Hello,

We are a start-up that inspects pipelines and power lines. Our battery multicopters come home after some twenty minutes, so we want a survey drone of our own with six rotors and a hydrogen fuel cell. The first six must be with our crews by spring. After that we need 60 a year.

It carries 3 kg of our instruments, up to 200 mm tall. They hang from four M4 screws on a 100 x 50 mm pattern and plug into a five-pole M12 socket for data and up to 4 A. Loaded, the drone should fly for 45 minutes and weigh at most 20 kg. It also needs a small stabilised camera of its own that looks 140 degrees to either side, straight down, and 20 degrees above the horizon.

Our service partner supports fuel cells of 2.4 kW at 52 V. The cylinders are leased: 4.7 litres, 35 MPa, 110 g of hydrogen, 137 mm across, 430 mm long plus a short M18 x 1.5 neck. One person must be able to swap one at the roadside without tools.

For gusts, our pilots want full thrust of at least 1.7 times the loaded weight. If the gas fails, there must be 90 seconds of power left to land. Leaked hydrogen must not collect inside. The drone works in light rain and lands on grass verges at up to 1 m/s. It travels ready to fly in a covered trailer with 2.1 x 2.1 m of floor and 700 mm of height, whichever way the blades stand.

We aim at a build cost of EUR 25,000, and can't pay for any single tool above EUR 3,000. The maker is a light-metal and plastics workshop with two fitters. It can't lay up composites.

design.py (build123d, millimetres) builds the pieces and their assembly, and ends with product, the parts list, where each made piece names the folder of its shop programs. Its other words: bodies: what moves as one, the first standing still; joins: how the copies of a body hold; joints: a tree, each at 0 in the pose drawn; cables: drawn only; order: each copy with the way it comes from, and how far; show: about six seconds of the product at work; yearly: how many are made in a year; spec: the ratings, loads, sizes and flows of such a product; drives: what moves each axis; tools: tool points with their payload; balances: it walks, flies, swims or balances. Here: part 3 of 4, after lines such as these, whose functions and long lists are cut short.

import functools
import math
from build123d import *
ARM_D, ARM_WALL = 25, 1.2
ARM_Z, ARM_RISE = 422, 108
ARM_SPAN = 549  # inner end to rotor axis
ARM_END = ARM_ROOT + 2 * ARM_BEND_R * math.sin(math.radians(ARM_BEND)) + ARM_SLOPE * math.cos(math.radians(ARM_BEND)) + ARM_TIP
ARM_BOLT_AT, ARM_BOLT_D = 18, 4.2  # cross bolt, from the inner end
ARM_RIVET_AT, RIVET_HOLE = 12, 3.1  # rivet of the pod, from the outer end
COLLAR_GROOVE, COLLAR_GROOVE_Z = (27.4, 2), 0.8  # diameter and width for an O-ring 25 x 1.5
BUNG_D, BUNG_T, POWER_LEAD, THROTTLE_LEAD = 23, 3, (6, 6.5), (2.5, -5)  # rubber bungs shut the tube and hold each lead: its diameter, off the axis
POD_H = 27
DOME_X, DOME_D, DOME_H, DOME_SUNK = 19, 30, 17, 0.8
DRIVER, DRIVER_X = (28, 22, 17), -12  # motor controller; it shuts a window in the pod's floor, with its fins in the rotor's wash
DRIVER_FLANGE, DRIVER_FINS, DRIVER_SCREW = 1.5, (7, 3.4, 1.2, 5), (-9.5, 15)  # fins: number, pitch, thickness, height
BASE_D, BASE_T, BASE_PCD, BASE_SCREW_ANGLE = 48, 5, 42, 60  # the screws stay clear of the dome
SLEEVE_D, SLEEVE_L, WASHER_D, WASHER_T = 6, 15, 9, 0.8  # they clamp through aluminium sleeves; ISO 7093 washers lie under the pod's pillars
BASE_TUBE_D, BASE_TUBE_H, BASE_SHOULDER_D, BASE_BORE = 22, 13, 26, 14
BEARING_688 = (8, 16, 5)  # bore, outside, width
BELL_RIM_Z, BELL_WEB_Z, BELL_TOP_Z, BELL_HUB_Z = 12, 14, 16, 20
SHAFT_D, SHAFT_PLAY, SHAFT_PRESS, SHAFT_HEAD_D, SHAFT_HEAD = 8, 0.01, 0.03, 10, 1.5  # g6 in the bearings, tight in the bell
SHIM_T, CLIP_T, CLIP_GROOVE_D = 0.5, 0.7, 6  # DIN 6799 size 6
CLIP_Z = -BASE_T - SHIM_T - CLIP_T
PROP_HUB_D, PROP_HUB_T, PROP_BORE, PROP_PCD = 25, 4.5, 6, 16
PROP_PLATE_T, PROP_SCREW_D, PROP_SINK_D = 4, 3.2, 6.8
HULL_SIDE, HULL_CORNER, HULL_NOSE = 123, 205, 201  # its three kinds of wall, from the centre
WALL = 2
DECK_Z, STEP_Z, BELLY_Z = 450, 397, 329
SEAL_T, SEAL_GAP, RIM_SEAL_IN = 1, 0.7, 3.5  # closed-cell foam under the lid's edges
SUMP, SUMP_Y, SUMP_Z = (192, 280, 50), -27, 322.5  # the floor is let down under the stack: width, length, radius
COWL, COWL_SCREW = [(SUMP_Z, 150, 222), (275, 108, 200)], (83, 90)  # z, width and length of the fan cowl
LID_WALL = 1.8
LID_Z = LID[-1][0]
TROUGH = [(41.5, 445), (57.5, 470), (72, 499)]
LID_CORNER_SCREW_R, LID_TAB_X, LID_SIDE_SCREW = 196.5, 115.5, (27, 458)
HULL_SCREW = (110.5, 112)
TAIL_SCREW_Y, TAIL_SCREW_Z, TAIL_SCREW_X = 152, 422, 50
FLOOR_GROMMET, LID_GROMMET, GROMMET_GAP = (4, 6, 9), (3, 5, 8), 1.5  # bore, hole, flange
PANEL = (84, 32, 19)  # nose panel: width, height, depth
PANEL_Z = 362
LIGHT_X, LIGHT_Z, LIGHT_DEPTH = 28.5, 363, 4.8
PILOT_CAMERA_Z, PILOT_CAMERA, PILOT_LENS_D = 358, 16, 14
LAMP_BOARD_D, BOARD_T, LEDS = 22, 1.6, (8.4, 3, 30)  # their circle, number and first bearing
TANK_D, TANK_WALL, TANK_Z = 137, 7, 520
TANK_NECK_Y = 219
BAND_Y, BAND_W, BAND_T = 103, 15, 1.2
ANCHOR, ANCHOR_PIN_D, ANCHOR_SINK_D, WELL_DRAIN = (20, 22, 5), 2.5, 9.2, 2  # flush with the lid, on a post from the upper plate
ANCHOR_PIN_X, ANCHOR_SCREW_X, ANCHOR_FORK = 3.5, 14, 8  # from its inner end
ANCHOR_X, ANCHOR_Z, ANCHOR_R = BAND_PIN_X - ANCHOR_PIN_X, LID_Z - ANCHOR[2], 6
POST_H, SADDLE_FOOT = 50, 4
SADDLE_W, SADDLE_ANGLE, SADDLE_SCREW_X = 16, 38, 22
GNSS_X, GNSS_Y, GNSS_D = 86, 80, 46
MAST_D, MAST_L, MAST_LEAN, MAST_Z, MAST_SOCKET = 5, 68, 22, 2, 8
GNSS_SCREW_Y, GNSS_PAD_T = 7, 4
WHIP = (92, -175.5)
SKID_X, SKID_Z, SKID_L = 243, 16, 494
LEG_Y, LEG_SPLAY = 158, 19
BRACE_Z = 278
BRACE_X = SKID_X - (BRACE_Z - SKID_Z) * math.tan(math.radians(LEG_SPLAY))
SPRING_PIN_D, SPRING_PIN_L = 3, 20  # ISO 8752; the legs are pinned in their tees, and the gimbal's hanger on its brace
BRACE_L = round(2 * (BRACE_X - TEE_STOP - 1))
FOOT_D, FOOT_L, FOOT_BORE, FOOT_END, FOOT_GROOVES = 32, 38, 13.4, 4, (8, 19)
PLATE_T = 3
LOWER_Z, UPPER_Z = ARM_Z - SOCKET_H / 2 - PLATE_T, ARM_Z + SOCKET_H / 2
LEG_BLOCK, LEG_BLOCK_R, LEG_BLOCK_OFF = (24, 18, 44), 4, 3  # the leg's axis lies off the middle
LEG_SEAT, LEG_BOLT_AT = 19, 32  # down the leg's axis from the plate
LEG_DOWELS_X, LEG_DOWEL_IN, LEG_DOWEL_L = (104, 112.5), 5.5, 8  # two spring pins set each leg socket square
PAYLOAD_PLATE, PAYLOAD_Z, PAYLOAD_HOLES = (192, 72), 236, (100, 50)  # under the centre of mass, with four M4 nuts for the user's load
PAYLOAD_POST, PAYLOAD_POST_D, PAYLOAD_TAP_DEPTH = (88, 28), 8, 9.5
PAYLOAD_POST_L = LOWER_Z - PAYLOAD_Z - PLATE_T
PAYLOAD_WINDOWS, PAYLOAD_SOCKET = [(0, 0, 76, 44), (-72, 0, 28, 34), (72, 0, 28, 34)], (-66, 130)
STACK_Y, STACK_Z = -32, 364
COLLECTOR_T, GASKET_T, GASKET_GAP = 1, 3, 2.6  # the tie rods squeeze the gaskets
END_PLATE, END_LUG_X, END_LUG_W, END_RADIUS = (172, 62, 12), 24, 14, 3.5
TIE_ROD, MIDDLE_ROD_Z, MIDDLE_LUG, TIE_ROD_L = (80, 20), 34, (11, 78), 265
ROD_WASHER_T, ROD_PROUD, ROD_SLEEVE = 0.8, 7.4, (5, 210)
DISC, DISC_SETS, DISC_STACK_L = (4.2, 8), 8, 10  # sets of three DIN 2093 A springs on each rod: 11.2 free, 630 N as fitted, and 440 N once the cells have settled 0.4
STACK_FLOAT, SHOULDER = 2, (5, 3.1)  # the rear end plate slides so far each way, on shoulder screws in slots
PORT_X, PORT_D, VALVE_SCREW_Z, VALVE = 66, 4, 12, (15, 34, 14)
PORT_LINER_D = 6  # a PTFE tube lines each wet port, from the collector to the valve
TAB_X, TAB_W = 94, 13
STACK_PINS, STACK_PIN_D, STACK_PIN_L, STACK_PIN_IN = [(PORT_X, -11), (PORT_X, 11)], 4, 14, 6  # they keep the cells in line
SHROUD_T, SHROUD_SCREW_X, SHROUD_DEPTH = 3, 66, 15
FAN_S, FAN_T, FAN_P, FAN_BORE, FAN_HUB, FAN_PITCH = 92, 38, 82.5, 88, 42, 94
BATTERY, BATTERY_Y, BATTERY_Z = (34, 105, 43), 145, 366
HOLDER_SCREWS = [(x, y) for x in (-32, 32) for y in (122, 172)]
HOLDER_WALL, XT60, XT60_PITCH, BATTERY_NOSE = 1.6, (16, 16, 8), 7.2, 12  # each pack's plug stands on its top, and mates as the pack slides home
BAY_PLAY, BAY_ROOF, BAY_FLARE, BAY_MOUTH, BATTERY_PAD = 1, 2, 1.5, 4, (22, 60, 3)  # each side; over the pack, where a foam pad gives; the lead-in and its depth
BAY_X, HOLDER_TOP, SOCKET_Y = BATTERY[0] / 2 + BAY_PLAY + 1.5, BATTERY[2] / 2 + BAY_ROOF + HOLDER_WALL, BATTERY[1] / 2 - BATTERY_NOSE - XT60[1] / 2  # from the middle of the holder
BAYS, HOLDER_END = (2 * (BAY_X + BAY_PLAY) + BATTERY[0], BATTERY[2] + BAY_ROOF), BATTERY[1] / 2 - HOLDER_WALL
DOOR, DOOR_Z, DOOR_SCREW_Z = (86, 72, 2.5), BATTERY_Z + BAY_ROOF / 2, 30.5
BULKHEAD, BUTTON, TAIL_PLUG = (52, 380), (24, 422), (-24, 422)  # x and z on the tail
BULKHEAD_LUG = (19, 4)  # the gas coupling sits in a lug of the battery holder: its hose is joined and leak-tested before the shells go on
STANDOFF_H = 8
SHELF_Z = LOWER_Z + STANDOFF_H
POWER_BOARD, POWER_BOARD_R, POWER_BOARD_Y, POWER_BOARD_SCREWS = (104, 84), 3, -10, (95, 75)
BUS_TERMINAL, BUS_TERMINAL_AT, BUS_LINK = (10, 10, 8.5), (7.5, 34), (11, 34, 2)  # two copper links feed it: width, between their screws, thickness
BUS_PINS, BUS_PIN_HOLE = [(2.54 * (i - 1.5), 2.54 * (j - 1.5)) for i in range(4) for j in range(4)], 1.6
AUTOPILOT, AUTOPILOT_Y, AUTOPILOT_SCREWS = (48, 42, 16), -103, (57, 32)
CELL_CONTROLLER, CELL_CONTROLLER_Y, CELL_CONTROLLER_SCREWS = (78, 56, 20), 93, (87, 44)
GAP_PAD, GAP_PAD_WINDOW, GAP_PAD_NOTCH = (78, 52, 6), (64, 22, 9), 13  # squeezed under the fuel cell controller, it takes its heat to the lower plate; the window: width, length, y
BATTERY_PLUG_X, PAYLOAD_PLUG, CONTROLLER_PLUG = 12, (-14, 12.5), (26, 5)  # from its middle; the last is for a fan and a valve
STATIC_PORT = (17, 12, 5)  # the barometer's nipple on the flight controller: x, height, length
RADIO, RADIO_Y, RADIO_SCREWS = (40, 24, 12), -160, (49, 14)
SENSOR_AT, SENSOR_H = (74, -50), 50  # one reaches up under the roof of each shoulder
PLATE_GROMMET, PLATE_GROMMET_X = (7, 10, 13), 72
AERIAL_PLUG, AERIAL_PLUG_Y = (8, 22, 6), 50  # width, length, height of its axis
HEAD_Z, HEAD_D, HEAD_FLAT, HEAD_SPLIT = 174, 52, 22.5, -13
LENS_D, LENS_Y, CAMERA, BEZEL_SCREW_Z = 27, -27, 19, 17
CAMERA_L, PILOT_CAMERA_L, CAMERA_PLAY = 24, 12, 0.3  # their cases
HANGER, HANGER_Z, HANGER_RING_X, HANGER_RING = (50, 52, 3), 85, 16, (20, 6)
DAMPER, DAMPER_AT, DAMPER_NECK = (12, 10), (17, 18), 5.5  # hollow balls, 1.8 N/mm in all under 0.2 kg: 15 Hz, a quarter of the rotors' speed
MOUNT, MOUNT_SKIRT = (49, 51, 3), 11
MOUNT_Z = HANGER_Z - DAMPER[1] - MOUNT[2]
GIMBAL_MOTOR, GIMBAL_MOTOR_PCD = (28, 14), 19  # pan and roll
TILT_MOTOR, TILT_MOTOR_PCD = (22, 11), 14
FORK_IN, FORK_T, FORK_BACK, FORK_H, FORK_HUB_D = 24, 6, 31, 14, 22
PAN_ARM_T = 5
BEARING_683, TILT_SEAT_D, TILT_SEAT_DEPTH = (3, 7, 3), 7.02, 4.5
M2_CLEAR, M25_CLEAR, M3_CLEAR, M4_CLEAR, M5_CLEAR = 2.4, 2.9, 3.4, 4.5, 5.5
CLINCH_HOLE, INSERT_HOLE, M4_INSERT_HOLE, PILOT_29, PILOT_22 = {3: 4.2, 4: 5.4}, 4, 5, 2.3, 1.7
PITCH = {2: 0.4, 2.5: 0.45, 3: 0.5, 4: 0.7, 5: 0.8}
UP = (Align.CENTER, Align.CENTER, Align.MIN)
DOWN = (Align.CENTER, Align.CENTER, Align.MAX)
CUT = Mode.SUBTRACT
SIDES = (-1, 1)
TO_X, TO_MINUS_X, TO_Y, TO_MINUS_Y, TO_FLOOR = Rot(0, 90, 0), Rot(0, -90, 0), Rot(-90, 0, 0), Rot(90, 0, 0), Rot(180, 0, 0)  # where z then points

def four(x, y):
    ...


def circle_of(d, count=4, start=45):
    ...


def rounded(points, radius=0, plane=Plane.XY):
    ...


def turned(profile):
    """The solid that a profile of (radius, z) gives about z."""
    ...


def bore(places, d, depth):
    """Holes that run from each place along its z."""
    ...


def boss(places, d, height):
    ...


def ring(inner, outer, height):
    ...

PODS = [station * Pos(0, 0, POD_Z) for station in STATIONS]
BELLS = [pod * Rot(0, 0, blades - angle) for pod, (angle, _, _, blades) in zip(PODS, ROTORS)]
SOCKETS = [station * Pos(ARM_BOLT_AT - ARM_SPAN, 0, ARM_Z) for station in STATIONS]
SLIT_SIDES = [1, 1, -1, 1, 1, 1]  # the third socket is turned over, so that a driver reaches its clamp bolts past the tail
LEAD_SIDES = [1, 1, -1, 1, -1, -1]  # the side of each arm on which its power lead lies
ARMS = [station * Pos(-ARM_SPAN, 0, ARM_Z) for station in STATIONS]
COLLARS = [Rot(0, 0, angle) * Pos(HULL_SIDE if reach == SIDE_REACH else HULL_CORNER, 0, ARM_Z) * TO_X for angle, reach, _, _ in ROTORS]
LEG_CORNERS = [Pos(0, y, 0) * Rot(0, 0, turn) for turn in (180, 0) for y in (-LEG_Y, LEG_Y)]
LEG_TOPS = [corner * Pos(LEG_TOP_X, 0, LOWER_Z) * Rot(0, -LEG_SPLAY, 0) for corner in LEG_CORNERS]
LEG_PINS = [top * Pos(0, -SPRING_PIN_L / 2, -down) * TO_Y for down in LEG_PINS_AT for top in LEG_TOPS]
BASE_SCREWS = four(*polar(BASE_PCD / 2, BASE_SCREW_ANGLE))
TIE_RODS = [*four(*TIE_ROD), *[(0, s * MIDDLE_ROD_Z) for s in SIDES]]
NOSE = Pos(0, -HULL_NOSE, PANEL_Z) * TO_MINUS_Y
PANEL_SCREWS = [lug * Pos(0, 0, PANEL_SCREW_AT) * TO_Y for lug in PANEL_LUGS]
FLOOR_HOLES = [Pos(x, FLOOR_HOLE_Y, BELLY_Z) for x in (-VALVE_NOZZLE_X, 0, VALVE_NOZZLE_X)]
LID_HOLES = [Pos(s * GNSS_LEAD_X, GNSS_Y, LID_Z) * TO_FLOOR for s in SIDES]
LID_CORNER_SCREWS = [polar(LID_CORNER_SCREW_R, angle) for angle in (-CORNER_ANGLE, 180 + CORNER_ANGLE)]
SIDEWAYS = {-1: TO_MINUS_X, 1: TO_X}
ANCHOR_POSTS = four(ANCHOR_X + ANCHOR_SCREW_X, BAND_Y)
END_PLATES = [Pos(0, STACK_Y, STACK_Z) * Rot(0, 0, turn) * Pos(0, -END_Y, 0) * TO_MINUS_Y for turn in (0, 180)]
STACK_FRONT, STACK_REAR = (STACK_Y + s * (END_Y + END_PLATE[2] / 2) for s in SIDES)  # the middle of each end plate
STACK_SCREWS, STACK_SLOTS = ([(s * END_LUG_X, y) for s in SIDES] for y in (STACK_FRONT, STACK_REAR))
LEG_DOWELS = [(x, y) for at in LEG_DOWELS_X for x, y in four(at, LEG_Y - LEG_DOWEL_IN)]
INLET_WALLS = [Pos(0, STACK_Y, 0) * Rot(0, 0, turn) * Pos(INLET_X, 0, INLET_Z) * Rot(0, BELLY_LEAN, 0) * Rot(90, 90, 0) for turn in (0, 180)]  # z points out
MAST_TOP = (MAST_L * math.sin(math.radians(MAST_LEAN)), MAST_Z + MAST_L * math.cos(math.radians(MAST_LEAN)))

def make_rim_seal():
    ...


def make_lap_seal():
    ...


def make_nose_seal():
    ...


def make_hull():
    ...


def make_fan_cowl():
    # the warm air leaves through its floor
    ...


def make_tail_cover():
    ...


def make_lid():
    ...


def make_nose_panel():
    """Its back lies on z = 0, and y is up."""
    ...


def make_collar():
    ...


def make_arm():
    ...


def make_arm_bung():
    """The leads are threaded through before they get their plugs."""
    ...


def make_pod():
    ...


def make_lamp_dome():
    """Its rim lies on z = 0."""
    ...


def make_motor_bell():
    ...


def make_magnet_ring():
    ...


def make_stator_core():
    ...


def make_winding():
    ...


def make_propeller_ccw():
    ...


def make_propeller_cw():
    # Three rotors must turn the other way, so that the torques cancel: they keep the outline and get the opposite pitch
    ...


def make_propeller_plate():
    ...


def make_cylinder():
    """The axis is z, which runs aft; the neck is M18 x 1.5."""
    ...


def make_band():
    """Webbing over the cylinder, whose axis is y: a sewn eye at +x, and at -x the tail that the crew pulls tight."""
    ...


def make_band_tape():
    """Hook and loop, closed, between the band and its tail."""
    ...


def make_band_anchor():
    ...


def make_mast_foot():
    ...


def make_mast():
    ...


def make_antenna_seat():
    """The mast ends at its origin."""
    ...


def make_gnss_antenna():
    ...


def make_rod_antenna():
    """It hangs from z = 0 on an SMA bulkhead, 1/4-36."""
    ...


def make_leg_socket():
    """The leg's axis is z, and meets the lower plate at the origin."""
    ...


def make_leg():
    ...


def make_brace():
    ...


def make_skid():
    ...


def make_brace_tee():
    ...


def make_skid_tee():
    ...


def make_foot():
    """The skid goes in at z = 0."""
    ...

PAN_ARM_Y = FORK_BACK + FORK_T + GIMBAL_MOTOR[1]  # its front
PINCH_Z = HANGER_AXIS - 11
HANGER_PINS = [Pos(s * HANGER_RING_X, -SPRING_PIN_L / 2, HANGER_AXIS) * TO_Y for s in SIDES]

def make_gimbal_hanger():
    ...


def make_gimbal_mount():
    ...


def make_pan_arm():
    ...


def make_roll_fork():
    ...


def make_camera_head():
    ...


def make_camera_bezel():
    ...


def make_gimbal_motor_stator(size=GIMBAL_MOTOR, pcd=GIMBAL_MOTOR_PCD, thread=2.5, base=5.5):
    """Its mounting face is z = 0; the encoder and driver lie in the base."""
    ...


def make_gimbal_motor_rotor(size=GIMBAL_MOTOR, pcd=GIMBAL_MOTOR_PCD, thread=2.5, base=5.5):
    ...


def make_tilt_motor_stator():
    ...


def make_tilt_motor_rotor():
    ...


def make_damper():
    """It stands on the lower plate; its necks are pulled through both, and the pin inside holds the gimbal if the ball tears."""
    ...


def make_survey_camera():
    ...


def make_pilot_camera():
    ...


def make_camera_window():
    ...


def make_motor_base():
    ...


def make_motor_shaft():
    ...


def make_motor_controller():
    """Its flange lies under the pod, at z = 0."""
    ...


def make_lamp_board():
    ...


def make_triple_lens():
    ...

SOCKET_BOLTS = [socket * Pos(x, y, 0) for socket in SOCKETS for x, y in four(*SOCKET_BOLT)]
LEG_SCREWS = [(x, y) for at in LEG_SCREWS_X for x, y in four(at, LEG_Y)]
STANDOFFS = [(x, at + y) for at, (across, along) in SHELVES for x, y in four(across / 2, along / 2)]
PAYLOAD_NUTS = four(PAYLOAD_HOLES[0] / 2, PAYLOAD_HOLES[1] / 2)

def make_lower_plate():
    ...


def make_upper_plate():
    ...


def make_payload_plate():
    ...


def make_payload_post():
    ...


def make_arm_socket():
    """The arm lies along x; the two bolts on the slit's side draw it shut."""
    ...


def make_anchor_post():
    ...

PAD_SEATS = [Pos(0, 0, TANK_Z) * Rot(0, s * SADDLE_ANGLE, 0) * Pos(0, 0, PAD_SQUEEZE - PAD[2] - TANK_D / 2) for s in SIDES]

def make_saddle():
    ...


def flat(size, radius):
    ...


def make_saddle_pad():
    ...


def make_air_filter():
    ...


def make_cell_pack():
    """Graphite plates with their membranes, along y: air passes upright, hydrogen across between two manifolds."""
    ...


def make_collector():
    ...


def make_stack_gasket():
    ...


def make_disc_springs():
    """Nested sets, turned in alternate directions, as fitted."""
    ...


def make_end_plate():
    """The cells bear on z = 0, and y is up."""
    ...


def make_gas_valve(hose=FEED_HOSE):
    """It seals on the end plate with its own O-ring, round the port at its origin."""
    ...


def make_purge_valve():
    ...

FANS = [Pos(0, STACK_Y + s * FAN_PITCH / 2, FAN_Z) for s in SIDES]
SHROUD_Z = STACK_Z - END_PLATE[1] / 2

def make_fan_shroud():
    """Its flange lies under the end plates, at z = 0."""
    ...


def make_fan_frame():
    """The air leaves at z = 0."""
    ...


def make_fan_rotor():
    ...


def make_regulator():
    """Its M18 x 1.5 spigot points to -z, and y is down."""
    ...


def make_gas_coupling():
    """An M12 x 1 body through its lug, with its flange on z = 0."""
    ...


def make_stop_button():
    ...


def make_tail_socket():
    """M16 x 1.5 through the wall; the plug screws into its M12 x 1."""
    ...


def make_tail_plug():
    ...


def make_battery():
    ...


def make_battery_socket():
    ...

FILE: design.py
def make_battery_holder():
    """Its origin lies between the middles of the two packs."""
    width, length, height = BATTERY
    wall, (across, high) = HOLDER_WALL, BAYS
    mouth = Plane((0, HOLDER_END, BAY_ROOF / 2), (1, 0, 0), (0, -1, 0))
    coupling = Pos(BULKHEAD[0], HOLDER_END, BULKHEAD[1] - BATTERY_Z) * TO_MINUS_Y
    with BuildPart() as holder:
        for rim, depth in ((wall, length), (wall + BAY_FLARE, BAY_MOUTH + wall)):
            with BuildSketch(mouth):
                Rectangle(across + 2 * rim, high + 2 * rim)
            extrude(amount=depth)
        seats = [Pos(x, y - BATTERY_Y, LOWER_Z - BATTERY_Z) * TO_FLOOR for x, y in HOLDER_SCREWS]
        boss(seats, 8, LOWER_Z - BATTERY_Z - HOLDER_TOP + 0.5)
        bore(seats, PILOT_29, 11)
        with BuildSketch(Plane(coupling)):
            Circle(BULKHEAD_LUG[0] / 2)
            Rectangle(BULKHEAD[0] - across / 2 - wall, BULKHEAD_LUG[0], align=(Align.MAX, Align.CENTER))
        extrude(amount=BULKHEAD_LUG[1])
        bore([coupling], 12.3, BULKHEAD_LUG[1])
        for flare, depth in ((BAY_FLARE, 0), (0, BAY_MOUTH)):
            with BuildSketch(mouth.offset(depth)):
                Rectangle(across + 2 * flare, high + 2 * flare)
        loft(mode=CUT)
        for s in SIDES:
            with Locations((s * BAY_X, 2, BAY_ROOF / 2)):
                Box(width + 2 * BAY_PLAY, length + 4, high, mode=CUT)
            # a tunnel for the socket, with a way for its lead; a flared notch leads the pack's plug to it
            with Locations((s * BAY_X, SOCKET_Y, HOLDER_TOP)):
                with Locations((0, -wall)):
                    Box(XT60[0] + 2 * wall, XT60[1], XT60[2] + wall, align=UP)
                Box(XT60[0] + 0.4, XT60[1], XT60[2] + 0.3, align=UP, mode=CUT)
                Box(XT60[0] - 4, XT60[1] + 4 * wall, XT60[2] - 1, align=UP, mode=CUT)
            half, start = XT60[0] / 2 + 0.3, length / 2 - BATTERY_NOSE - 0.5
            notch = [(half, start), (half, HOLDER_END - BAY_MOUTH), (half + BAY_FLARE, HOLDER_END)]
            extrude(rounded([*notch, *[(-x, y) for x, y in reversed(notch)]], plane=Plane((s * BAY_X, 0, height / 2))), BAY_ROOF + wall + BAY_FLARE, dir=(0, 0, 1), mode=CUT)
        with BuildSketch(Plane.YZ):
            with GridLocations(30, 0, 3, 1):
                RectangleRounded(22, 28, 5)
        extrude(amount=across / 2 + wall, both=True, mode=CUT)
    return holder.part


def make_battery_pad():
    return flat(BATTERY_PAD, 2)


def make_battery_door():
    with BuildPart() as door:
        add(flat(DOOR, 8))
        with BuildSketch():
            RectangleRounded(BAYS[0] + 2, BAYS[1] + 2, 3)
            RectangleRounded(BAYS[0] - 8, BAYS[1] - 8, 2, mode=CUT)
        extrude(amount=BATTERY_Y + BATTERY[1] / 2 + 0.2 - HULL_NOSE)
        bore([Pos(0, s * DOOR_SCREW_Z) for s in SIDES], M3_CLEAR, DOOR[2])
        with Locations((0, 0, DOOR[2])):
            Box(30, 3, 5, align=UP)  # grip
    return door.part


def make_power_board():
    with BuildPart() as board:
        add(flat((*POWER_BOARD, BOARD_T), POWER_BOARD_R))
        bore([Pos(x, y) for x, y in four(POWER_BOARD_SCREWS[0] / 2, POWER_BOARD_SCREWS[1] / 2)], 3.2, BOARD_T)
        bore([Pos(s * BUS_TERMINAL_AT[0] + x, BUS_TERMINAL_AT[1] + y) for s in SIDES for x, y in BUS_PINS], BUS_PIN_HOLE, BOARD_T)
    return board.part


def make_bus_terminal():
    with BuildPart() as terminal:
        Box(*BUS_TERMINAL, align=UP)
        bore([Pos(0, 0, 1)], 5, BUS_TERMINAL[2])
        boss([Pos(x, y) * TO_FLOOR for x, y in BUS_PINS], BUS_PIN_HOLE - 0.2, BOARD_T + 1)
    return terminal.part


def make_bus_link():
    width, length, t = BUS_LINK
    with BuildPart() as link:
        with BuildSketch():
            with Locations((0, length / 2)):
                RectangleRounded(width, length + width + 1, 2)
            Circle(M5_CLEAR / 2, mode=CUT)
            with Locations((0, length)):
                SlotCenterToCenter(1.6, M5_CLEAR, rotation=90, mode=CUT)
        extrude(amount=t)
    return link.part


def cased(size, screws, fins, side_sockets=False):
    """A finned case on a flange, with sockets in its sides."""
    width, length, height = size
    with BuildPart() as unit:
        add(flat((screws[0] + 8, screws[1] + 8, BOARD_T), 3))
        add(flat(size, 3))
        with Locations((0, 0, height)):
            with GridLocations(5, 0, fins, 1):
                Box(3, length - 8, 2.5, align=DOWN, mode=CUT)
        with Locations(*[(x, y, 6) for x, y in four(width / 4, length / 2)]):
            Box(width / 3, 3, 5, mode=CUT)
        if side_sockets:
            with Locations(*[(s * width / 2, 5, height - 5) for s in SIDES]):
                Box(3, 16, 6, mode=CUT)
        bore([Pos(x, y) for x, y in four(screws[0] / 2, screws[1] / 2)], M3_CLEAR, BOARD_T)
    return unit.part


def make_flight_controller():
    x, z, length = STATIC_PORT
    with BuildPart() as unit:
        add(cased(AUTOPILOT, AUTOPILOT_SCREWS, 3, side_sockets=True))
        boss([Pos(x, -AUTOPILOT[1] / 2, z) * TO_MINUS_Y], 4, length)
    return unit.part


BUS_Z = BOARD_T + BUS_TERMINAL[2]  # the links' underside, over the shelf
BUS_POSTS = [(s * BUS_TERMINAL_AT[0], POWER_BOARD_Y + BUS_TERMINAL_AT[1] + BUS_LINK[1] - CELL_CONTROLLER_Y) for s in SIDES]  # from the middle of the fuel cell controller


def make_fuel_cell_controller():
    (x, y), t = CONTROLLER_PLUG, BUS_TERMINAL[0]
    with BuildPart() as unit:
        add(cased(CELL_CONTROLLER, CELL_CONTROLLER_SCREWS, 13))
        with Locations((-x, y), (x, y), PAYLOAD_PLUG):
            Box(5, 12, 1.5, align=UP, mode=CUT)  # sockets of the fans, the valves and the payload
        with Locations(*[(x, y - t / 2) for x, y in BUS_POSTS]):
            Box(t, 1.5 * t, BUS_Z, align=(Align.CENTER, Align.MIN, Align.MIN))  # insulated terminals of the bus
        bore([Pos(x, y) for x, y in BUS_POSTS], 5, BUS_Z)
    return unit.part


def make_gap_pad():
    """The leads come up through its window, and the heads of the stack's shoulder screws slide in its notches."""
    width, length, y = GAP_PAD_WINDOW
    with BuildPart() as pad:
        with BuildSketch():
            RectangleRounded(GAP_PAD[0], GAP_PAD[1], 3)
            with Locations((0, y)):
                RectangleRounded(width, length, 2, mode=CUT)
            with Locations(*[(s * END_LUG_X, STACK_REAR - STACK_FLOAT - CELL_CONTROLLER_Y + GAP_PAD_NOTCH) for s in SIDES]):
                SlotCenterToCenter(2 * GAP_PAD_NOTCH, GAP_PAD_NOTCH, rotation=90, mode=CUT)
        extrude(amount=GAP_PAD[2])
    return pad.part


def make_radio():
    return cased(RADIO, RADIO_SCREWS, 6)


def make_hydrogen_sensor():
    with BuildPart() as sensor:
        add(flat((22, 30, 8), 2))
        boss([Pos(7, 0, 8)], 6, SENSOR_H - 8)
        boss([Pos(7, 0, SENSOR_H) * TO_FLOOR], 12, 10)
    return sensor.part


def make_aerial_plug():
    """A mated pair along y, in its clip."""
    width, length, z = AERIAL_PLUG
    with BuildPart() as plug:
        Box(width, length / 2, z, align=UP)
        boss([Pos(0, -length / 2, z) * TO_Y], 5, length)
    return plug.part


def make_ring_terminal():
    with BuildPart() as lug:
        with BuildSketch():
            SlotCenterPoint((0, 3), (0, 6), 8)
            Circle(2.15, mode=CUT)
        extrude(amount=1)
        boss([Pos(0, 7, 3) * TO_Y], 6, 7)
    return lug.part

# ---------------------------------------------------------------- standard parts

def screw(d, length, head, key):
    """head: its profile, from the shank out and up to the axis."""
    with BuildPart() as part:
        add(turned([(0, -length), (0.38 * d, -length), (d / 2, 0.12 * d - length), *head]))
        with BuildSketch(Plane.XY.offset(head[-1][1])):
            RegularPolygon(key / 2, 6, major_radius=False)
        extrude(amount=-0.42 * d, mode=CUT)
    return part.part


def make_cap_screw(d, length):
    r, key = {2: (1.9, 1.5), 3: (2.75, 2.5), 4: (3.5, 3)}[d]
    return screw(d, length, [(d / 2, 0), (r, 0), (r, 0.9 * d), (r - 0.1 * d, d), (0, d)], key)


def make_button_screw(d, length):
    r, h, key = {2.5: (2.35, 1.4, 1.5), 3: (2.85, 1.65, 2), 4: (3.8, 2.2, 2.5), 5: (4.75, 2.75, 3)}[d]
    return screw(d, length, [(d / 2, 0), (r, 0), (r, 0.15 * h), (0.85 * r, 0.55 * h), (0.5 * r, h), (0, h)], key)


def make_countersunk_screw(d, length):
    return screw(d, length, [(d / 2, -0.62 * d), (1.12 * d, 0), (0, 0)], {3: 2, 4: 2.5}[d])


def make_shoulder_screw():
    r, h = SHOULDER[0] / 2, SHOULDER[1]
    return screw(4, 6.5, [(2, 0), (r, 0), (r, h), (4.5, h), (4.5, h + 2.4), (0, h + 2.4)], 2.5)


def make_thumb_screw():
    return turned([(0, -6), (1.1, -6), (1.5, -5.6), (1.5, 0), (5.7, 0), (6, 0.3), (6, 2.2), (5.7, 2.5), (0, 2.5)])


def make_tapping_screw(d, length):
    r, h = 0.95 * d, 0.83 * d
    with BuildPart() as part:
        add(turned([(0, -length), (0.1 * d, -length), (d / 2, 0.8 * d - length), (d / 2, 0), (r, 0), (r, 0.55 * h), (0.65 * r, h), (0, h)]))
        with Locations((0, 0, h)):
            Box(d, 0.22 * d, h / 2, align=DOWN, mode=CUT)
            Box(0.22 * d, d, h / 2, align=DOWN, mode=CUT)
    return part.part


def make_nut(d, flats, height, collar=0):
    with BuildPart() as nut:
        with BuildSketch():
            RegularPolygon(flats / 2, 6, major_radius=False)
        extrude(amount=height)
        Cylinder(0.47 * flats, height + collar, align=UP)
        Hole(d / 2)
    return nut.part


def make_clinch_nut(d):
    r, h = {3: (3.15, 1.5), 4: (3.95, 2)}[d]
    return turned([(d / 2, -0.9), (CLINCH_HOLE[d] / 2, -0.9), (CLINCH_HOLE[d] / 2, 0), (r, 0), (r, h), (d / 2, h)])


def make_insert(d, hole, length):
    return turned([(d / 2, -length), (hole / 2, -length), (hole / 2, 0), (d / 2, 0)])


def make_spring_pin(length=SPRING_PIN_L):
    r = SPRING_PIN_D / 2
    with BuildPart() as pin:
        add(turned([(r - 0.6, 0), (r - 0.3, 0), (r, 0.6), (r, length - 0.6), (r - 0.3, length), (r - 0.6, length)]))
        Box(0.36, r, length, align=(Align.CENTER, Align.MIN, Align.MIN), mode=CUT)
    return pin.part


def make_blind_rivet():
    grip = (POD_H - ARM_D) / 2 + ARM_WALL
    return turned([(1, 1.3), (2, 1.05), (3.15, 0.45), (3.15, 0), (1.5, 0), (1.5, -grip - 0.1), (2.15, -grip - 1.2), (1.6, -grip - 3), (1, -grip - 3)])


def make_grommet(size, wall=GROMMET_GAP):
    """The wall's outer face is z = 0."""
    (inside, hole, flange), lip = (d / 2 for d in size), GROMMET_GAP
    return turned([(inside, -lip), (flange, -lip), (flange, 0), (hole, 0), (hole, wall), (flange, wall), (flange, wall + lip), (inside, wall + lip)])


def make_cable_tie(d):
    with BuildPart() as tie:
        add(ring(d, d + 2, 2.5))
        with Locations((0, d / 2 + 0.5)):
            Box(5, 3.6, 4.7, align=(Align.CENTER, Align.MIN, Align.MIN))
    return tie.part


def make_pin(d, low, high):
    return turned([(0, low), (0.4 * d, low), (d / 2, low + 0.1 * d), (d / 2, high - 0.1 * d), (0.4 * d, high), (0, high)])


def make_bearing_ring(bearing, outer):
    inside, outside, width = bearing
    race = inside + 0.325 * (outside - inside)
    return ring(race + 0.4, outside, width) if outer else ring(inside, race, width)


def make_e_clip():
    with BuildPart() as clip:
        add(ring(CLIP_GROOVE_D, 12, CLIP_T))
        Box(7, 5.3, CLIP_T, align=(Align.MIN, Align.CENTER, Align.MIN), mode=CUT)
    return clip.part


def make_o_ring(inside, cord):
    with BuildPart() as seal:
        Torus((inside + cord) / 2, cord / 2)
    return seal.part


# ---------------------------------------------------------------- where the pieces stand

GIMBAL = Pos(0, -LEG_Y, HEAD_Z)
PAN_MOTOR = GIMBAL * Pos(0, 0, MOUNT_Z) * TO_FLOOR
ROLL_MOTOR = GIMBAL * Pos(0, PAN_ARM_Y, 0) * TO_MINUS_Y
TILT_SEAT = GIMBAL * Pos(FORK_IN, 0, 0) * TO_MINUS_X
PIVOT = GIMBAL * Pos(TILT_SEAT_DEPTH - BEARING_683[2] - FORK_IN - FORK_T, 0, 0) * TO_X
MASTS = [Pos(0, GNSS_Y, LID_Z) * Rot(0, 0, turn) * Pos(GNSS_X, 0, 0) for turn in (0, 180)]
ANCHORS = [Pos(0, s * BAND_Y, ANCHOR_Z) * Rot(0, 0, turn) * Pos(ANCHOR_X, 0, 0) for s in SIDES for turn in (0, 180)]
LIGHTS = [NOSE * Pos(s * LIGHT_X, LIGHT_Z - PANEL_Z, PANEL[2] - LIGHT_DEPTH) for s in SIDES]
DOMES = [pod * Pos(DOME_X, 0, DOME_SUNK - POD_H) * TO_FLOOR for pod in PODS]
COUPLING = Pos(BULKHEAD[0], BATTERY_Y + HOLDER_END, BULKHEAD[1]) * TO_Y
STOP_BUTTON, TAIL_SOCKET = (Pos(x, HULL_NOSE, z) * TO_Y for x, z in (BUTTON, TAIL_PLUG))
PAYLOAD_OUTLET = Pos(*PAYLOAD_SOCKET, BELLY_Z) * TO_FLOOR
VALVES = [plate * Pos(-PORT_X, 0, END_PLATE[2]) for plate in END_PLATES]
TABS = [plate * Pos(TAB_X, 0, -GASKET_GAP) for plate in END_PLATES]
FRONT_ROD_ENDS, REAR_ROD_ENDS = ([plate * Pos(x, y, END_PLATE[2]) for x, y in TIE_RODS] for plate in END_PLATES)
ROD_NUT_WASHERS = [*FRONT_ROD_ENDS, *[end * Pos(0, 0, ROD_WASHER_T + DISC_STACK_L) for end in REAR_ROD_ENDS]]
UPPER_TOP, LOWER_TOP = UPPER_Z + PLATE_T, LOWER_Z + PLATE_T
HULL_SEATS = [Pos(x, y, LOWER_Z) for x, y in four(*HULL_SCREW)]
LID_SEATS = [*[Pos(x, y, DECK_Z) for x, y in LID_CORNER_SCREWS], *[Pos(s * LID_TAB_X, *LID_SIDE_SCREW) * SIDEWAYS[s] for s in SIDES]]
TAIL_SEATS = [*[Pos(s * (HULL_SIDE - WALL - 0.1), TAIL_SCREW_Y, TAIL_SCREW_Z) * SIDEWAYS[s] for s in SIDES], *[Pos(s * TAIL_SCREW_X, TAIL_SCREW_Y, BELLY_Z + WALL + 0.1) * TO_FLOOR for s in SIDES]]
COWL_SEATS = [Pos(x, STACK_Y + y, SUMP_Z) * TO_FLOOR for x, y in four(*COWL_SCREW)]
MAST_SEATS = [mast * Pos(0, s * GNSS_SCREW_Y) * TO_FLOOR for mast in MASTS for s in SIDES]
FAN_SEATS = [fan * Pos(x, y, FAN_T) * TO_FLOOR for fan in FANS for x, y in four(FAN_P / 2, FAN_P / 2)]
SLEEVES = [pod * Pos(x, y, -BASE_T) * TO_FLOOR for pod in PODS for x, y in BASE_SCREWS]
DOOR_SEATS = [Pos(0, HULL_NOSE, DOOR_Z + s * DOOR_SCREW_Z) * TO_Y for s in SIDES]
DRIVERS = [pod * Pos(DRIVER_X, 0, -POD_H) for pod in PODS]
BUNGS = [arm * Pos(x, 0, z) * Rot(90 - 90 * side, 0, 0) * TO_X for arm, side in zip(ARMS, LEAD_SIDES) for x, z in ((0, 0), (ARM_BOLT_AT + 6, 0), (ARM_END - BUNG_T, ARM_RISE))]
BUS_ENDS = [Pos(s * BUS_TERMINAL_AT[0], POWER_BOARD_Y + BUS_TERMINAL_AT[1], SHELF_Z) for s in SIDES]


def behind(place, wall=WALL):
    """Where the nut of a panel part sits."""
    return place * TO_FLOOR * Pos(0, 0, wall) * Rot(0, 0, 30)


def on_circle(place, pcd, lift):
    return [place * Pos(x, y, lift) for x, y in circle_of(pcd)]


def from_behind(place, pcd, grip):
    """Screws that go into a face at the place through so much of what it stands on."""
    return on_circle(place * TO_FLOOR, pcd, grip)


def copies(piece, places):
    return [place * piece for place in places]


if __name__ == "__main__":
    m3x6, m4x10, m25x8, m2x4 = make_button_screw(3, 6), make_button_screw(4, 10), make_button_screw(2.5, 8), make_cap_screw(2, 4)
    m3x8 = make_button_screw(3, 8)
    m4_nut, stator, rotor = make_nut(4, 7, 3.2, 1.8), make_gimbal_motor_stator(), make_gimbal_motor_rotor()
    bearing_seats = [pod * Pos(0, 0, z) for z in (-BASE_T, BASE_TUBE_H - BEARING_688[2]) for pod in PODS]
    assembly = Compound(children=[
        Pos(0, 0, LOWER_Z) * make_lower_plate(),  # Lower plate-1
        Pos(0, 0, UPPER_Z) * make_upper_plate(),  # Upper plate-1
        *copies(make_arm_socket(), [socket * Rot(90 - 90 * side, 0, 0) for socket, side in zip(SOCKETS, SLIT_SIDES)]),  # Arm socket
        *copies(make_cap_screw(3, 40), [bolt * Pos(0, 0, UPPER_TOP - ARM_Z) for bolt in SOCKET_BOLTS]),  # Socket bolt, thread lock
        *copies(make_cap_screw(4, 40), [socket * Pos(0, 0, UPPER_TOP - ARM_Z) for socket in SOCKETS]),  # Cross bolt, thread lock
        *copies(make_clinch_nut(3), [*[bolt * Pos(0, 0, LOWER_Z - ARM_Z) * TO_FLOOR for bolt in SOCKET_BOLTS], *[Pos(x, y, UPPER_Z) * TO_FLOOR for x, y in four(SADDLE_SCREW_X, BAND_Y)]]),  # Clinch nut M3
        *copies(make_clinch_nut(4), [*[socket * Pos(0, 0, LOWER_Z - ARM_Z) * TO_FLOOR for socket in SOCKETS], *[Pos(x, y, PAYLOAD_Z + PLATE_T) for x, y in PAYLOAD_NUTS]]),  # Clinch nut M4
        *copies(ring(3, CLINCH_HOLE[3], STANDOFF_H), [Pos(x, y, LOWER_Z) for x, y in STANDOFFS]),  # Standoff
        *copies(make_grommet(PLATE_GROMMET, PLATE_T), [Pos(s * PLATE_GROMMET_X, GNSS_Y, UPPER_Z) for s in SIDES]),  # Plate grommet
        *copies(make_anchor_post(), [Pos(x, y, UPPER_TOP) for x, y in ANCHOR_POSTS]),  # Anchor post
        *copies(m4x10, [Pos(x, y, UPPER_Z) * TO_FLOOR for x, y in ANCHOR_POSTS]),  # Post screw, thread lock
        *copies(make_payload_post(), [Pos(x, y, PAYLOAD_Z + PLATE_T) for x, y in four(*PAYLOAD_POST)]),  # Payload post
        Pos(0, 0, PAYLOAD_Z) * make_payload_plate(),  # Payload plate-1
        *copies(m4x10, [Pos(x, y) * end for end in (Pos(0, 0, LOWER_TOP), Pos(0, 0, PAYLOAD_Z) * TO_FLOOR) for x, y in four(*PAYLOAD_POST)]),  # Payload screw, thread lock

        Pos(0, POWER_BOARD_Y, SHELF_Z) * make_power_board(),  # Power board-1
        Pos(0, AUTOPILOT_Y, SHELF_Z) * make_flight_controller(),  # Flight controller-1
        Pos(0, CELL_CONTROLLER_Y, SHELF_Z) * make_fuel_cell_controller(),  # Fuel cell controller-1
        Pos(0, CELL_CONTROLLER_Y, (LOWER_TOP + SHELF_Z - GAP_PAD[2]) / 2) * make_gap_pad(),  # Gap pad-1
        Pos(0, RADIO_Y, SHELF_Z) * make_radio(),  # Radio-1
        *copies(m3x6, [Pos(x, y, SHELF_Z + BOARD_T) for x, y in STANDOFFS]),  # Board screw, thread lock
        *copies(make_bus_terminal(), [end * Pos(0, 0, BOARD_T) for end in BUS_ENDS]),  # Bus terminal
        *copies(make_bus_link(), [end * Pos(0, 0, BUS_Z) for end in BUS_ENDS]),  # Bus link
        *copies(make_button_screw(5, 8), [end * Pos(0, y, BUS_Z + BUS_LINK[2]) for end in BUS_ENDS for y in (0, BUS_LINK[1])]),  # Bus screw, thread lock
        *copies(make_hydrogen_sensor(), [Pos(s * SENSOR_AT[0], SENSOR_AT[1], UPPER_TOP) * Rot(0, 0, 90 - 90 * s) for s in SIDES]),  # Hydrogen sensor
        *copies(make_aerial_plug(), [Pos(s * PLATE_GROMMET_X, AERIAL_PLUG_Y, UPPER_TOP) for s in SIDES]),  # Aerial plug
        Pos(0, BATTERY_Y, BATTERY_Z) * make_battery_holder(),  # Battery holder-1
        *copies(make_tapping_screw(2.9, 13), [Pos(x, y, LOWER_TOP) for x, y in HOLDER_SCREWS]),  # Holder screw
        *copies(make_battery_socket(), [Pos(s * BAY_X, BATTERY_Y + SOCKET_Y, BATTERY_Z + HOLDER_TOP) for s in SIDES]),  # Battery socket
        *copies(make_battery(), [Pos(s * BAY_X, BATTERY_Y, BATTERY_Z) for s in SIDES]),  # Battery
        *copies(make_battery_pad(), [Pos(s * BAY_X, BATTERY_Y, BATTERY_Z + BATTERY[2] / 2 + BAY_ROOF - BATTERY_PAD[2]) for s in SIDES]),  # Battery pad

        Pos(0, STACK_Y, STACK_Z) * make_cell_pack(),  # Cell pack-1
        *copies(make_collector(), [plate * Pos(0, 0, -GASKET_GAP - COLLECTOR_T) for plate in END_PLATES]),  # Collector
        *copies(make_stack_gasket(), [plate * Pos(0, 0, -(GASKET_T + GASKET_GAP) / 2) for plate in END_PLATES]),  # Stack gasket
        *copies(make_end_plate(), END_PLATES),  # End plate
        *copies(make_pin(STACK_PIN_D, STACK_PIN_IN - STACK_PIN_L, STACK_PIN_IN), [plate * Pos(x, y, 0) for plate in END_PLATES for x, y in STACK_PINS]),  # Stack pin
        *copies(ring(PORT_D, PORT_LINER_D, GASKET_GAP + END_PLATE[2]), [plate * Pos(-PORT_X, 0, -GASKET_GAP) for plate in END_PLATES]),  # Port liner
        *copies(make_pin(4, -TIE_ROD_L, 0), [end * Pos(0, 0, ROD_PROUD) for end in FRONT_ROD_ENDS]),  # Tie rod
        *copies(ring(4, *ROD_SLEEVE), [Pos(x, STACK_Y - ROD_SLEEVE[1] / 2, STACK_Z + z) * TO_Y for x, z in TIE_RODS]),  # Rod sleeve
        *copies(ring(4.3, 9, ROD_WASHER_T), [*ROD_NUT_WASHERS, *REAR_ROD_ENDS]),  # Tie rod washer
        *copies(make_disc_springs(), [end * Pos(0, 0, ROD_WASHER_T) for end in REAR_ROD_ENDS]),  # Disc springs
        *copies(m4_nut, [washer * Pos(0, 0, ROD_WASHER_T) for washer in ROD_NUT_WASHERS]),  # Tie rod nut
        *copies(make_ring_terminal(), TABS),  # Ring terminal
        *copies(m4x10, [tab * Pos(0, 0, 1) for tab in TABS]),  # Terminal screw
        *copies(m4_nut, [tab * Pos(0, 0, -COLLECTOR_T) * TO_FLOOR for tab in TABS]),  # Terminal nut
        VALVES[0] * make_purge_valve(),  # Purge valve-1
        VALVES[1] * make_gas_valve(),  # Gas valve-1
        *copies(make_cap_screw(3, 20), [valve * Pos(0, s * VALVE_SCREW_Z, VALVE[2]) for valve in VALVES for s in SIDES]),  # Valve screw, thread lock
        Pos(0, STACK_Y, SHROUD_Z) * make_fan_shroud(),  # Fan shroud-1
        *copies(m4x10, [Pos(s * SHROUD_SCREW_X, STACK_FRONT, SHROUD_Z - SHROUD_T) * TO_FLOOR for s in SIDES]),  # Shroud screw, thread lock
        *copies(make_fan_frame(), FANS),  # Fan frame
        *copies(make_fan_rotor(), FANS),  # Fan wheel
        *copies(make_insert(4, M4_INSERT_HOLE, 6), FAN_SEATS),  # Fan insert
        *copies(make_button_screw(4, 45), [seat * Pos(0, 0, FAN_T) for seat in FAN_SEATS]),  # Fan screw, thread lock
        *copies(m4x10, [Pos(x, y, LOWER_TOP) for x, y in STACK_SCREWS]),  # Stack screw, thread lock
        *copies(make_shoulder_screw(), [*[Pos(s * SHROUD_SCREW_X, STACK_REAR, SHROUD_Z) * TO_FLOOR for s in SIDES], *[Pos(x, y, LOWER_Z) for x, y in STACK_SLOTS]]),  # Shoulder screw, thread lock

        make_hull(),  # Hull-1
        make_tail_cover(),  # Tail cover-1
        make_lid(),  # Lid-1
        *copies(make_rim_seal(), [Pos(0, 0, DECK_Z - SEAL_GAP + SEAL_T / 2) * Rot(0, turn, 0) * Pos(0, 0, -SEAL_T / 2) for turn in (0, 180)]),  # Rim seal
        make_lap_seal(),  # Lap seal-1
        make_nose_seal(),  # Nose seal-1
        *copies(make_insert(3, INSERT_HOLE, 4), [*HULL_SEATS, *LID_SEATS, *COWL_SEATS, *TAIL_SEATS, *DOOR_SEATS, *MAST_SEATS]),  # Insert
        *copies(m3x8, [seat * Pos(0, 0, PLATE_T) for seat in HULL_SEATS]),  # Hull screw, thread lock
        *copies(m3x6, [seat * Pos(0, 0, grip) for seat, grip in zip(LID_SEATS, (2, 2, 2.5, 2.5))]),  # Lid screw, thread lock
        *copies(m3x6, [seat * Pos(0, 0, WALL + 0.1) for seat in TAIL_SEATS]),  # Tail screw, thread lock
        Pos(0, STACK_Y, 0) * make_fan_cowl(),  # Fan cowl-1
        *copies(m3x6, [seat * Pos(0, 0, WALL) for seat in COWL_SEATS]),  # Cowl screw, thread lock
        Pos(0, HULL_NOSE, DOOR_Z) * TO_Y * make_battery_door(),  # Battery door-1
        *copies(make_thumb_screw(), [seat * Pos(0, 0, DOOR[2]) for seat in DOOR_SEATS]),  # Door screw, thread lock
        *copies(make_collar(), COLLARS),  # Collar
        *copies(make_o_ring(ARM_D, 1.5), [collar * Pos(0, 0, COLLAR_GROOVE_Z + COLLAR_GROOVE[1] / 2) for collar in COLLARS]),  # Collar O-ring
        *copies(make_air_filter(), INLET_WALLS),  # Air filter
        COUPLING * make_gas_coupling(),  # Gas coupling-1
        STOP_BUTTON * make_stop_button(),  # Stop button-1
        TAIL_SOCKET * make_tail_socket(),  # Tail socket-1
        PAYLOAD_OUTLET * make_tail_socket(),  # Payload socket-1
        TAIL_SOCKET * make_tail_plug(),  # Tail plug-1
        behind(COUPLING, BULKHEAD_LUG[1]) * make_nut(12, 14, 2),  # Coupling nut-1
        behind(STOP_BUTTON) * make_nut(12, 14, 3),  # Button nut-1
        *copies(make_nut(16, 19, 3), [behind(TAIL_SOCKET), behind(PAYLOAD_OUTLET)]),  # Socket nut
        *copies(make_grommet(FLOOR_GROMMET), FLOOR_HOLES),  # Floor grommet
        *copies(make_grommet(LID_GROMMET), LID_HOLES),  # Lid grommet
        *copies(make_cable_tie(4), [hole * Pos(0, 0, 2 * GROMMET_GAP) for hole in FLOOR_HOLES]),  # Floor tie
        *copies(make_cable_tie(2), [hole * Pos(0, 0, 2 * GROMMET_GAP) for hole in LID_HOLES]),  # Lid tie
        NOSE * make_nose_panel(),  # Nose panel-1
        *copies(make_tapping_screw(2.9, 9.5), [NOSE * screw * TO_FLOOR * Pos(0, 0, LID_WALL) for screw in PANEL_SCREWS]),  # Panel screw
        NOSE * Pos(0, PILOT_CAMERA_Z - PANEL_Z, CAMERA_PLAY) * make_pilot_camera(),  # Pilot camera-1
        *copies(make_triple_lens(), LIGHTS),  # Triple lens
        *copies(make_lamp_board(), [*DOMES, *[light * Pos(0, 0, -BOARD_T) for light in LIGHTS]]),  # Lamp board
        *copies(make_rod_antenna(), [Pos(s * WHIP[0], WHIP[1], STEP_Z) for s in SIDES]),  # Rod antenna
        *copies(make_nut(6.35, 8, 2), [Pos(s * WHIP[0], WHIP[1], STEP_Z + WALL) * Rot(0, 0, s * 29) for s in SIDES]),  # Antenna nut
        *copies(make_mast_foot(), MASTS),  # Mast foot
        *copies(m3x8, [seat * Pos(0, 0, GNSS_PAD_T) for seat in MAST_SEATS]),  # Mast screw, thread lock
        *copies(make_mast(), [mast * Pos(0, 0, MAST_Z) * Rot(0, MAST_LEAN, 0) for mast in MASTS]),  # Mast
        *copies(make_antenna_seat(), [mast * Pos(MAST_TOP[0], 0, MAST_TOP[1]) for mast in MASTS]),  # Antenna seat
        *copies(make_gnss_antenna(), [mast * Pos(MAST_TOP[0], 0, MAST_TOP[1] + 3) for mast in MASTS]),  # GNSS antenna

        *copies(make_saddle(), [Pos(0, s * BAND_Y, 0) for s in SIDES]),  # Saddle
        *copies(make_button_screw(3, 16), [Pos(x, y, TROUGH[0][1] + SADDLE_FOOT) for x, y in four(SADDLE_SCREW_X, BAND_Y)]),  # Saddle screw, thread lock
        *copies(make_saddle_pad(), [Pos(0, s * BAND_Y, 0) * seat for s in SIDES for seat in PAD_SEATS]),  # Saddle pad
        Pos(0, 0, TANK_Z) * TO_Y * make_cylinder(),  # Hydrogen cylinder-1
        Pos(0, TANK_NECK_Y - 0.8, TANK_Z) * TO_Y * make_o_ring(18, 2),  # Neck O-ring-1
        Pos(0, TANK_NECK_Y, TANK_Z) * TO_Y * make_regulator(),  # Regulator-1
        *copies(make_band(), [Pos(0, s * BAND_Y, TANK_Z) for s in SIDES]),  # Band
        *copies(make_band_tape(), [Pos(0, s * BAND_Y, TANK_Z) for s in SIDES]),  # Band tape
        *copies(make_band_anchor(), ANCHORS),  # Band anchor
        *copies(make_pin(ANCHOR_PIN_D, 0, ANCHOR[1]), [anchor * Pos(ANCHOR_PIN_X, -ANCHOR[1] / 2, ANCHOR[2] / 2) * TO_Y for anchor in ANCHORS]),  # Anchor pin
        *copies(make_countersunk_screw(4, 12), [anchor * Pos(ANCHOR_SCREW_X, 0, ANCHOR[2] - 0.12) for anchor in ANCHORS]),  # Anchor screw, thread lock

        *copies(make_arm(), ARMS),  # Arm
        *copies(make_arm_bung(), BUNGS),  # Arm bung
        *copies(make_pod(), PODS),  # Pod
        *copies(make_blind_rivet(), [pod * Pos(ARM_END - ARM_SPAN - ARM_RIVET_AT, 0, -POD_H) * TO_FLOOR for pod in PODS]),  # Pod rivet
        *copies(make_motor_controller(), DRIVERS),  # Motor controller
        *copies(make_tapping_screw(2.2, 6.5), [driver * Pos(DRIVER_SCREW[0], s * DRIVER_SCREW[1], -DRIVER_FLANGE) * TO_FLOOR for driver in DRIVERS for s in SIDES]),  # Controller screw
        *copies(make_lamp_dome(), DOMES),  # Lamp dome
        *copies(make_motor_base(), PODS),  # Motor base
        *copies(ring(3.2, SLEEVE_D, SLEEVE_L), SLEEVES),  # Motor sleeve
        *copies(ring(3.2, WASHER_D, WASHER_T), [sleeve * Pos(0, 0, SLEEVE_L) for sleeve in SLEEVES]),  # Motor washer
        *copies(make_cap_screw(3, 20), [sleeve * Pos(0, 0, SLEEVE_L + WASHER_T) for sleeve in SLEEVES]),  # Motor screw, thread lock
        *copies(make_stator_core(), PODS),  # Stator
        *copies(make_winding(), PODS),  # Winding
        *copies(make_bearing_ring(BEARING_688, True), bearing_seats),  # Motor bearing outer ring
        *copies(make_bearing_ring(BEARING_688, False), bearing_seats),  # Motor bearing inner ring
        *copies(make_motor_shaft(), BELLS),  # Motor shaft
        *copies(ring(SHAFT_D + 0.05, 10, SHIM_T), [bell * Pos(0, 0, CLIP_Z + CLIP_T) for bell in BELLS]),  # Shim
        *copies(make_e_clip(), [bell * Pos(0, 0, CLIP_Z) for bell in BELLS]),  # Shaft clip
        *copies(make_motor_bell(), BELLS),  # Motor bell
        *copies(make_magnet_ring(), BELLS),  # Magnet ring
        *copies(make_propeller_cw(), [bell * Pos(0, 0, BELL_HUB_Z) for bell in BELLS[0::2]]),  # Propeller CW
        *copies(make_propeller_ccw(), [bell * Pos(0, 0, BELL_HUB_Z) for bell in BELLS[1::2]]),  # Propeller CCW
        *copies(make_propeller_plate(), [bell * Pos(0, 0, BELL_HUB_Z + PROP_HUB_T) for bell in BELLS]),  # Hub plate
        *copies(make_countersunk_screw(3, 14), [place for bell in BELLS for place in on_circle(bell, PROP_PCD, BELL_HUB_Z + PROP_HUB_T + PROP_PLATE_T - 0.04)]),  # Hub screw, thread lock

        *copies(make_leg_socket(), LEG_TOPS),  # Leg socket
        *copies(make_spring_pin(LEG_DOWEL_L), [Pos(x, y, LOWER_TOP - LEG_DOWEL_L) for x, y in LEG_DOWELS]),  # Leg dowel
        *copies(m4x10, [Pos(x, y, LOWER_TOP) for x, y in LEG_SCREWS]),  # Leg screw, thread lock
        *copies(make_leg(), [top * Pos(0, 0, -LEG_SEAT) * TO_FLOOR for top in LEG_TOPS]),  # Leg
        *copies(make_cap_screw(3, 25), [top * Pos(0, 0, -LEG_BOLT_AT) * way * Pos(0, 0, LEG_BLOCK[1] / 2) for top, way in zip(LEG_TOPS, (TO_Y, TO_MINUS_Y, TO_MINUS_Y, TO_Y))]),  # Leg bolt
        *copies(make_nut(3, 5.5, 2.4, 1.6), [top * Pos(0, 0, -LEG_BOLT_AT) * way * Pos(0, 0, LEG_BLOCK[1] / 2) for top, way in zip(LEG_TOPS, (TO_MINUS_Y, TO_Y, TO_Y, TO_MINUS_Y))]),  # Leg nut
        *copies(make_brace_tee(), [corner * Pos(BRACE_X, 0, BRACE_Z) * Rot(0, -LEG_SPLAY, 0) for corner in LEG_CORNERS]),  # Brace tee
        *copies(make_brace(), [Pos(-BRACE_L / 2, s * LEG_Y, BRACE_Z) * TO_X for s in SIDES]),  # Brace

        *copies(make_skid_tee(), [corner * Pos(SKID_X, 0, SKID_Z) * Rot(0, -90 - LEG_SPLAY, 0) * TO_Y for corner in LEG_CORNERS]),  # Skid tee
        *copies(make_spring_pin(), [*LEG_PINS, *[GIMBAL * pin for pin in HANGER_PINS]]),  # Spring pin
        *copies(make_skid(), [Pos(s * SKID_X, -SKID_L / 2, SKID_Z) * TO_Y for s in SIDES]),  # Skid
        *copies(make_foot(), [Pos(s * SKID_X, 0, SKID_Z) * way * Pos(0, 0, SKID_L / 2 + FOOT_END - FOOT_L) for way in (TO_MINUS_Y, TO_Y) for s in SIDES]),  # Foot

        GIMBAL * make_gimbal_hanger(),  # Gimbal hanger-1
        *copies(make_tapping_screw(2.9, 16), [GIMBAL * Pos(s * HANGER_RING_X, 1 - HANGER_RING[0] / 2, PINCH_Z) * TO_MINUS_Y for s in SIDES]),  # Pinch screw
        *copies(make_damper(), [GIMBAL * Pos(x, y, MOUNT_Z + MOUNT[2]) for x, y in four(*DAMPER_AT)]),  # Damper
        GIMBAL * make_gimbal_mount(),  # Gimbal mount-1
        *copies(stator, [PAN_MOTOR, ROLL_MOTOR]),  # Gimbal motor stator
        *copies(rotor, [PAN_MOTOR, ROLL_MOTOR]),  # Gimbal motor rotor
        *copies(m25x8, [*from_behind(PAN_MOTOR, GIMBAL_MOTOR_PCD, MOUNT[2]), *on_circle(PAN_MOTOR, GIMBAL_MOTOR_PCD, GIMBAL_MOTOR[1] + PAN_ARM_T),
                        *from_behind(ROLL_MOTOR, GIMBAL_MOTOR_PCD, PAN_ARM_T), *on_circle(ROLL_MOTOR, GIMBAL_MOTOR_PCD, GIMBAL_MOTOR[1] + FORK_T - 1)]),  # Gimbal screw, thread lock
        GIMBAL * make_pan_arm(),  # Pan arm-1
        GIMBAL * make_roll_fork(),  # Roll fork-1
        TILT_SEAT * make_tilt_motor_stator(),  # Tilt motor stator-1
        TILT_SEAT * make_tilt_motor_rotor(),  # Tilt motor rotor-1
        *copies(m2x4, [*from_behind(TILT_SEAT, TILT_MOTOR_PCD, 1.2), *on_circle(TILT_SEAT, TILT_MOTOR_PCD, TILT_MOTOR[1] + 1.2)]),  # Tilt screw, thread lock
        PIVOT * make_bearing_ring(BEARING_683, True),  # Tilt bearing outer ring-1
        PIVOT * make_bearing_ring(BEARING_683, False),  # Tilt bearing inner ring-1
        PIVOT * make_pin(3, 0, 12),  # Tilt pin-1
        GIMBAL * make_camera_head(),  # Camera head-1
        GIMBAL * Pos(0, HEAD_SPLIT + CAMERA_L + CAMERA_PLAY, 0) * TO_MINUS_Y * make_survey_camera(),  # Survey camera-1
        GIMBAL * make_camera_bezel(),  # Camera bezel-1
        GIMBAL * Pos(0, LENS_Y + 2, 0) * TO_MINUS_Y * make_camera_window(),  # Camera window-1
        *copies(make_tapping_screw(2.2, 9.5), [GIMBAL * Pos(0, HEAD_SPLIT - 1.5, s * BEZEL_SCREW_Z) * TO_MINUS_Y for s in SIDES]),  # Bezel screw
    ])


# ---------------------------------------------------------------- the product

def of(name, *numbers):
    """Names of copies: of("Pod", 1, 3), or of("Pod", range(1, 7))."""
    return [f"{name}-{k}" for group in numbers for k in (group if isinstance(group, range) else [group])]


def every(name, count):
    return of(name, range(1, count + 1))


def fourth(name, k):
    """The k-th set of four."""
    return of(name, range(4 * k - 3, 4 * k + 1))


def at(place, x=0, y=0, z=0):
    return [round(v, 3) for v in (place * Pos(x, y, z)).position]


def way(place, x=0, y=0, z=1):
    return [round(v, 5) for v in (place * Pos(x, y, z)).position - place.position]


def put(names, direction=(0, 0, 1), travel=40):
    return {"put": [names] if isinstance(names, str) else names, "from": list(direction), "travel": travel}


def group(name, first, *steps):
    return {"group": name, "steps": [{"put": [first]}, *steps]}


def thread(d, start, end, male=False, pitch=None):
    return {"male": male, "d": d, "pitch": pitch or PITCH[d], "from": list(start), "to": list(end)}


def tapped(d, points, z0, z1):
    return [thread(d, (x, y, z0), (x, y, z1)) for x, y in points]


def made(folder, material, finish, **more):
    return {"folder": folder, "material": material, "finish": finish, **more}


def bought(name, material, finish, grams, **more):
    return {"bought": name, "material": material, "finish": finish, "grams": grams, **more}


def standard(size, finish="blackened steel", material="stainless steel 304"):
    return {"bought": size, "material": material, "finish": finish}


ALU, ALU_BLACK, SHELL, CARBON, LIME = "aluminium 6061-T6", "#1d1d1f anodised", "#2b2b2d paint", "#232325 anodised", "#c8e010 anodised"
HARD_ALU, NYLON = "aluminium 7075-T6", "#222224 plastic"
MOTOR = "frameless brushless outrunner motor 6208, 24 slots, 28 magnets, 150 rpm/V, 52 V, 32 A peak, sensorless"
GIMBAL_DRIVE = "brushless gimbal motor 2808, hollow shaft, with two bearings, magnetic encoder and driver, 12 V 0.7 A peak"
TILT_DRIVE = "brushless gimbal motor 2206, hollow shaft, with two bearings, magnetic encoder and driver, 12 V 0.5 A peak"
FAN = "axial fan 92 x 92 x 38, 48 V 24 W, 240 m3/h"

PIECES = {
    "Lower plate": made("lower_plate", ALU, ALU_BLACK),
    "Upper plate": made("upper_plate", ALU, ALU_BLACK),
    "Arm socket": made("arm_socket", ALU, "aluminium"),
    "Payload plate": made("payload_plate", ALU, ALU_BLACK),
    "Payload post": made("payload_post", ALU, ALU_BLACK, threads=[thread(4, (0, 0, 0), (0, 0, PAYLOAD_TAP_DEPTH)), thread(4, (0, 0, PAYLOAD_POST_L), (0, 0, PAYLOAD_POST_L - PAYLOAD_TAP_DEPTH))]),
    "Arm": made("arm", ALU, CARBON),
    "Arm bung": made("arm_bung", "rubber EPDM", "black rubber"),
    "Collar": made("collar", ALU, "#48484b anodised"),
    "Pod": made("pod", "PA12", "#232325 paint"),
    "Lamp dome": made("lamp_dome", "PA12", "#d8d8d8 plastic"),
    "Motor base": made("motor_base", ALU, ALU_BLACK, threads=tapped(3, BASE_SCREWS, -BASE_T, 0)),
    "Motor shaft": made("motor_shaft", "stainless steel 303", "stainless steel"),
    "Motor bell": made("motor_bell", ALU, LIME, threads=tapped(3, circle_of(PROP_PCD), BELL_HUB_Z, BELL_WEB_Z)),
    "Hub plate": made("hub_plate", ALU, ALU_BLACK),
    "Hull": made("hull", "PA12", SHELL),
    "Fan cowl": made("fan_cowl", "PA12", SHELL),
    "Tail cover": made("tail_cover", "PA12", SHELL),
    "Lid": made("lid", "PA12", SHELL),
    "Rim seal": made("rim_seal", "foam", "black foam"),  # closed-cell EPDM
    "Nose panel": made("nose_panel", "PA12", SHELL),
    "Battery door": made("battery_door", "PA12", SHELL),
    "Battery holder": made("battery_holder", "PA12", NYLON),
    "Battery pad": made("battery_pad", "foam", "black foam"),
    "Air filter": made("air_filter", "foam", "#55585a foam"),
    "Saddle": made("saddle", "PA12", NYLON),
    "Saddle pad": made("saddle_pad", "foam", "black foam"),  # firm closed-cell EPDM
    "Band": made("band", "fabric", "#cfe60c fabric"),  # polyester webbing
    "Band anchor": made("band_anchor", ALU, ALU_BLACK),
    "End plate": made("end_plate", ALU, "#b3261e anodised"),
    "Collector": made("collector", "copper", "gold"),
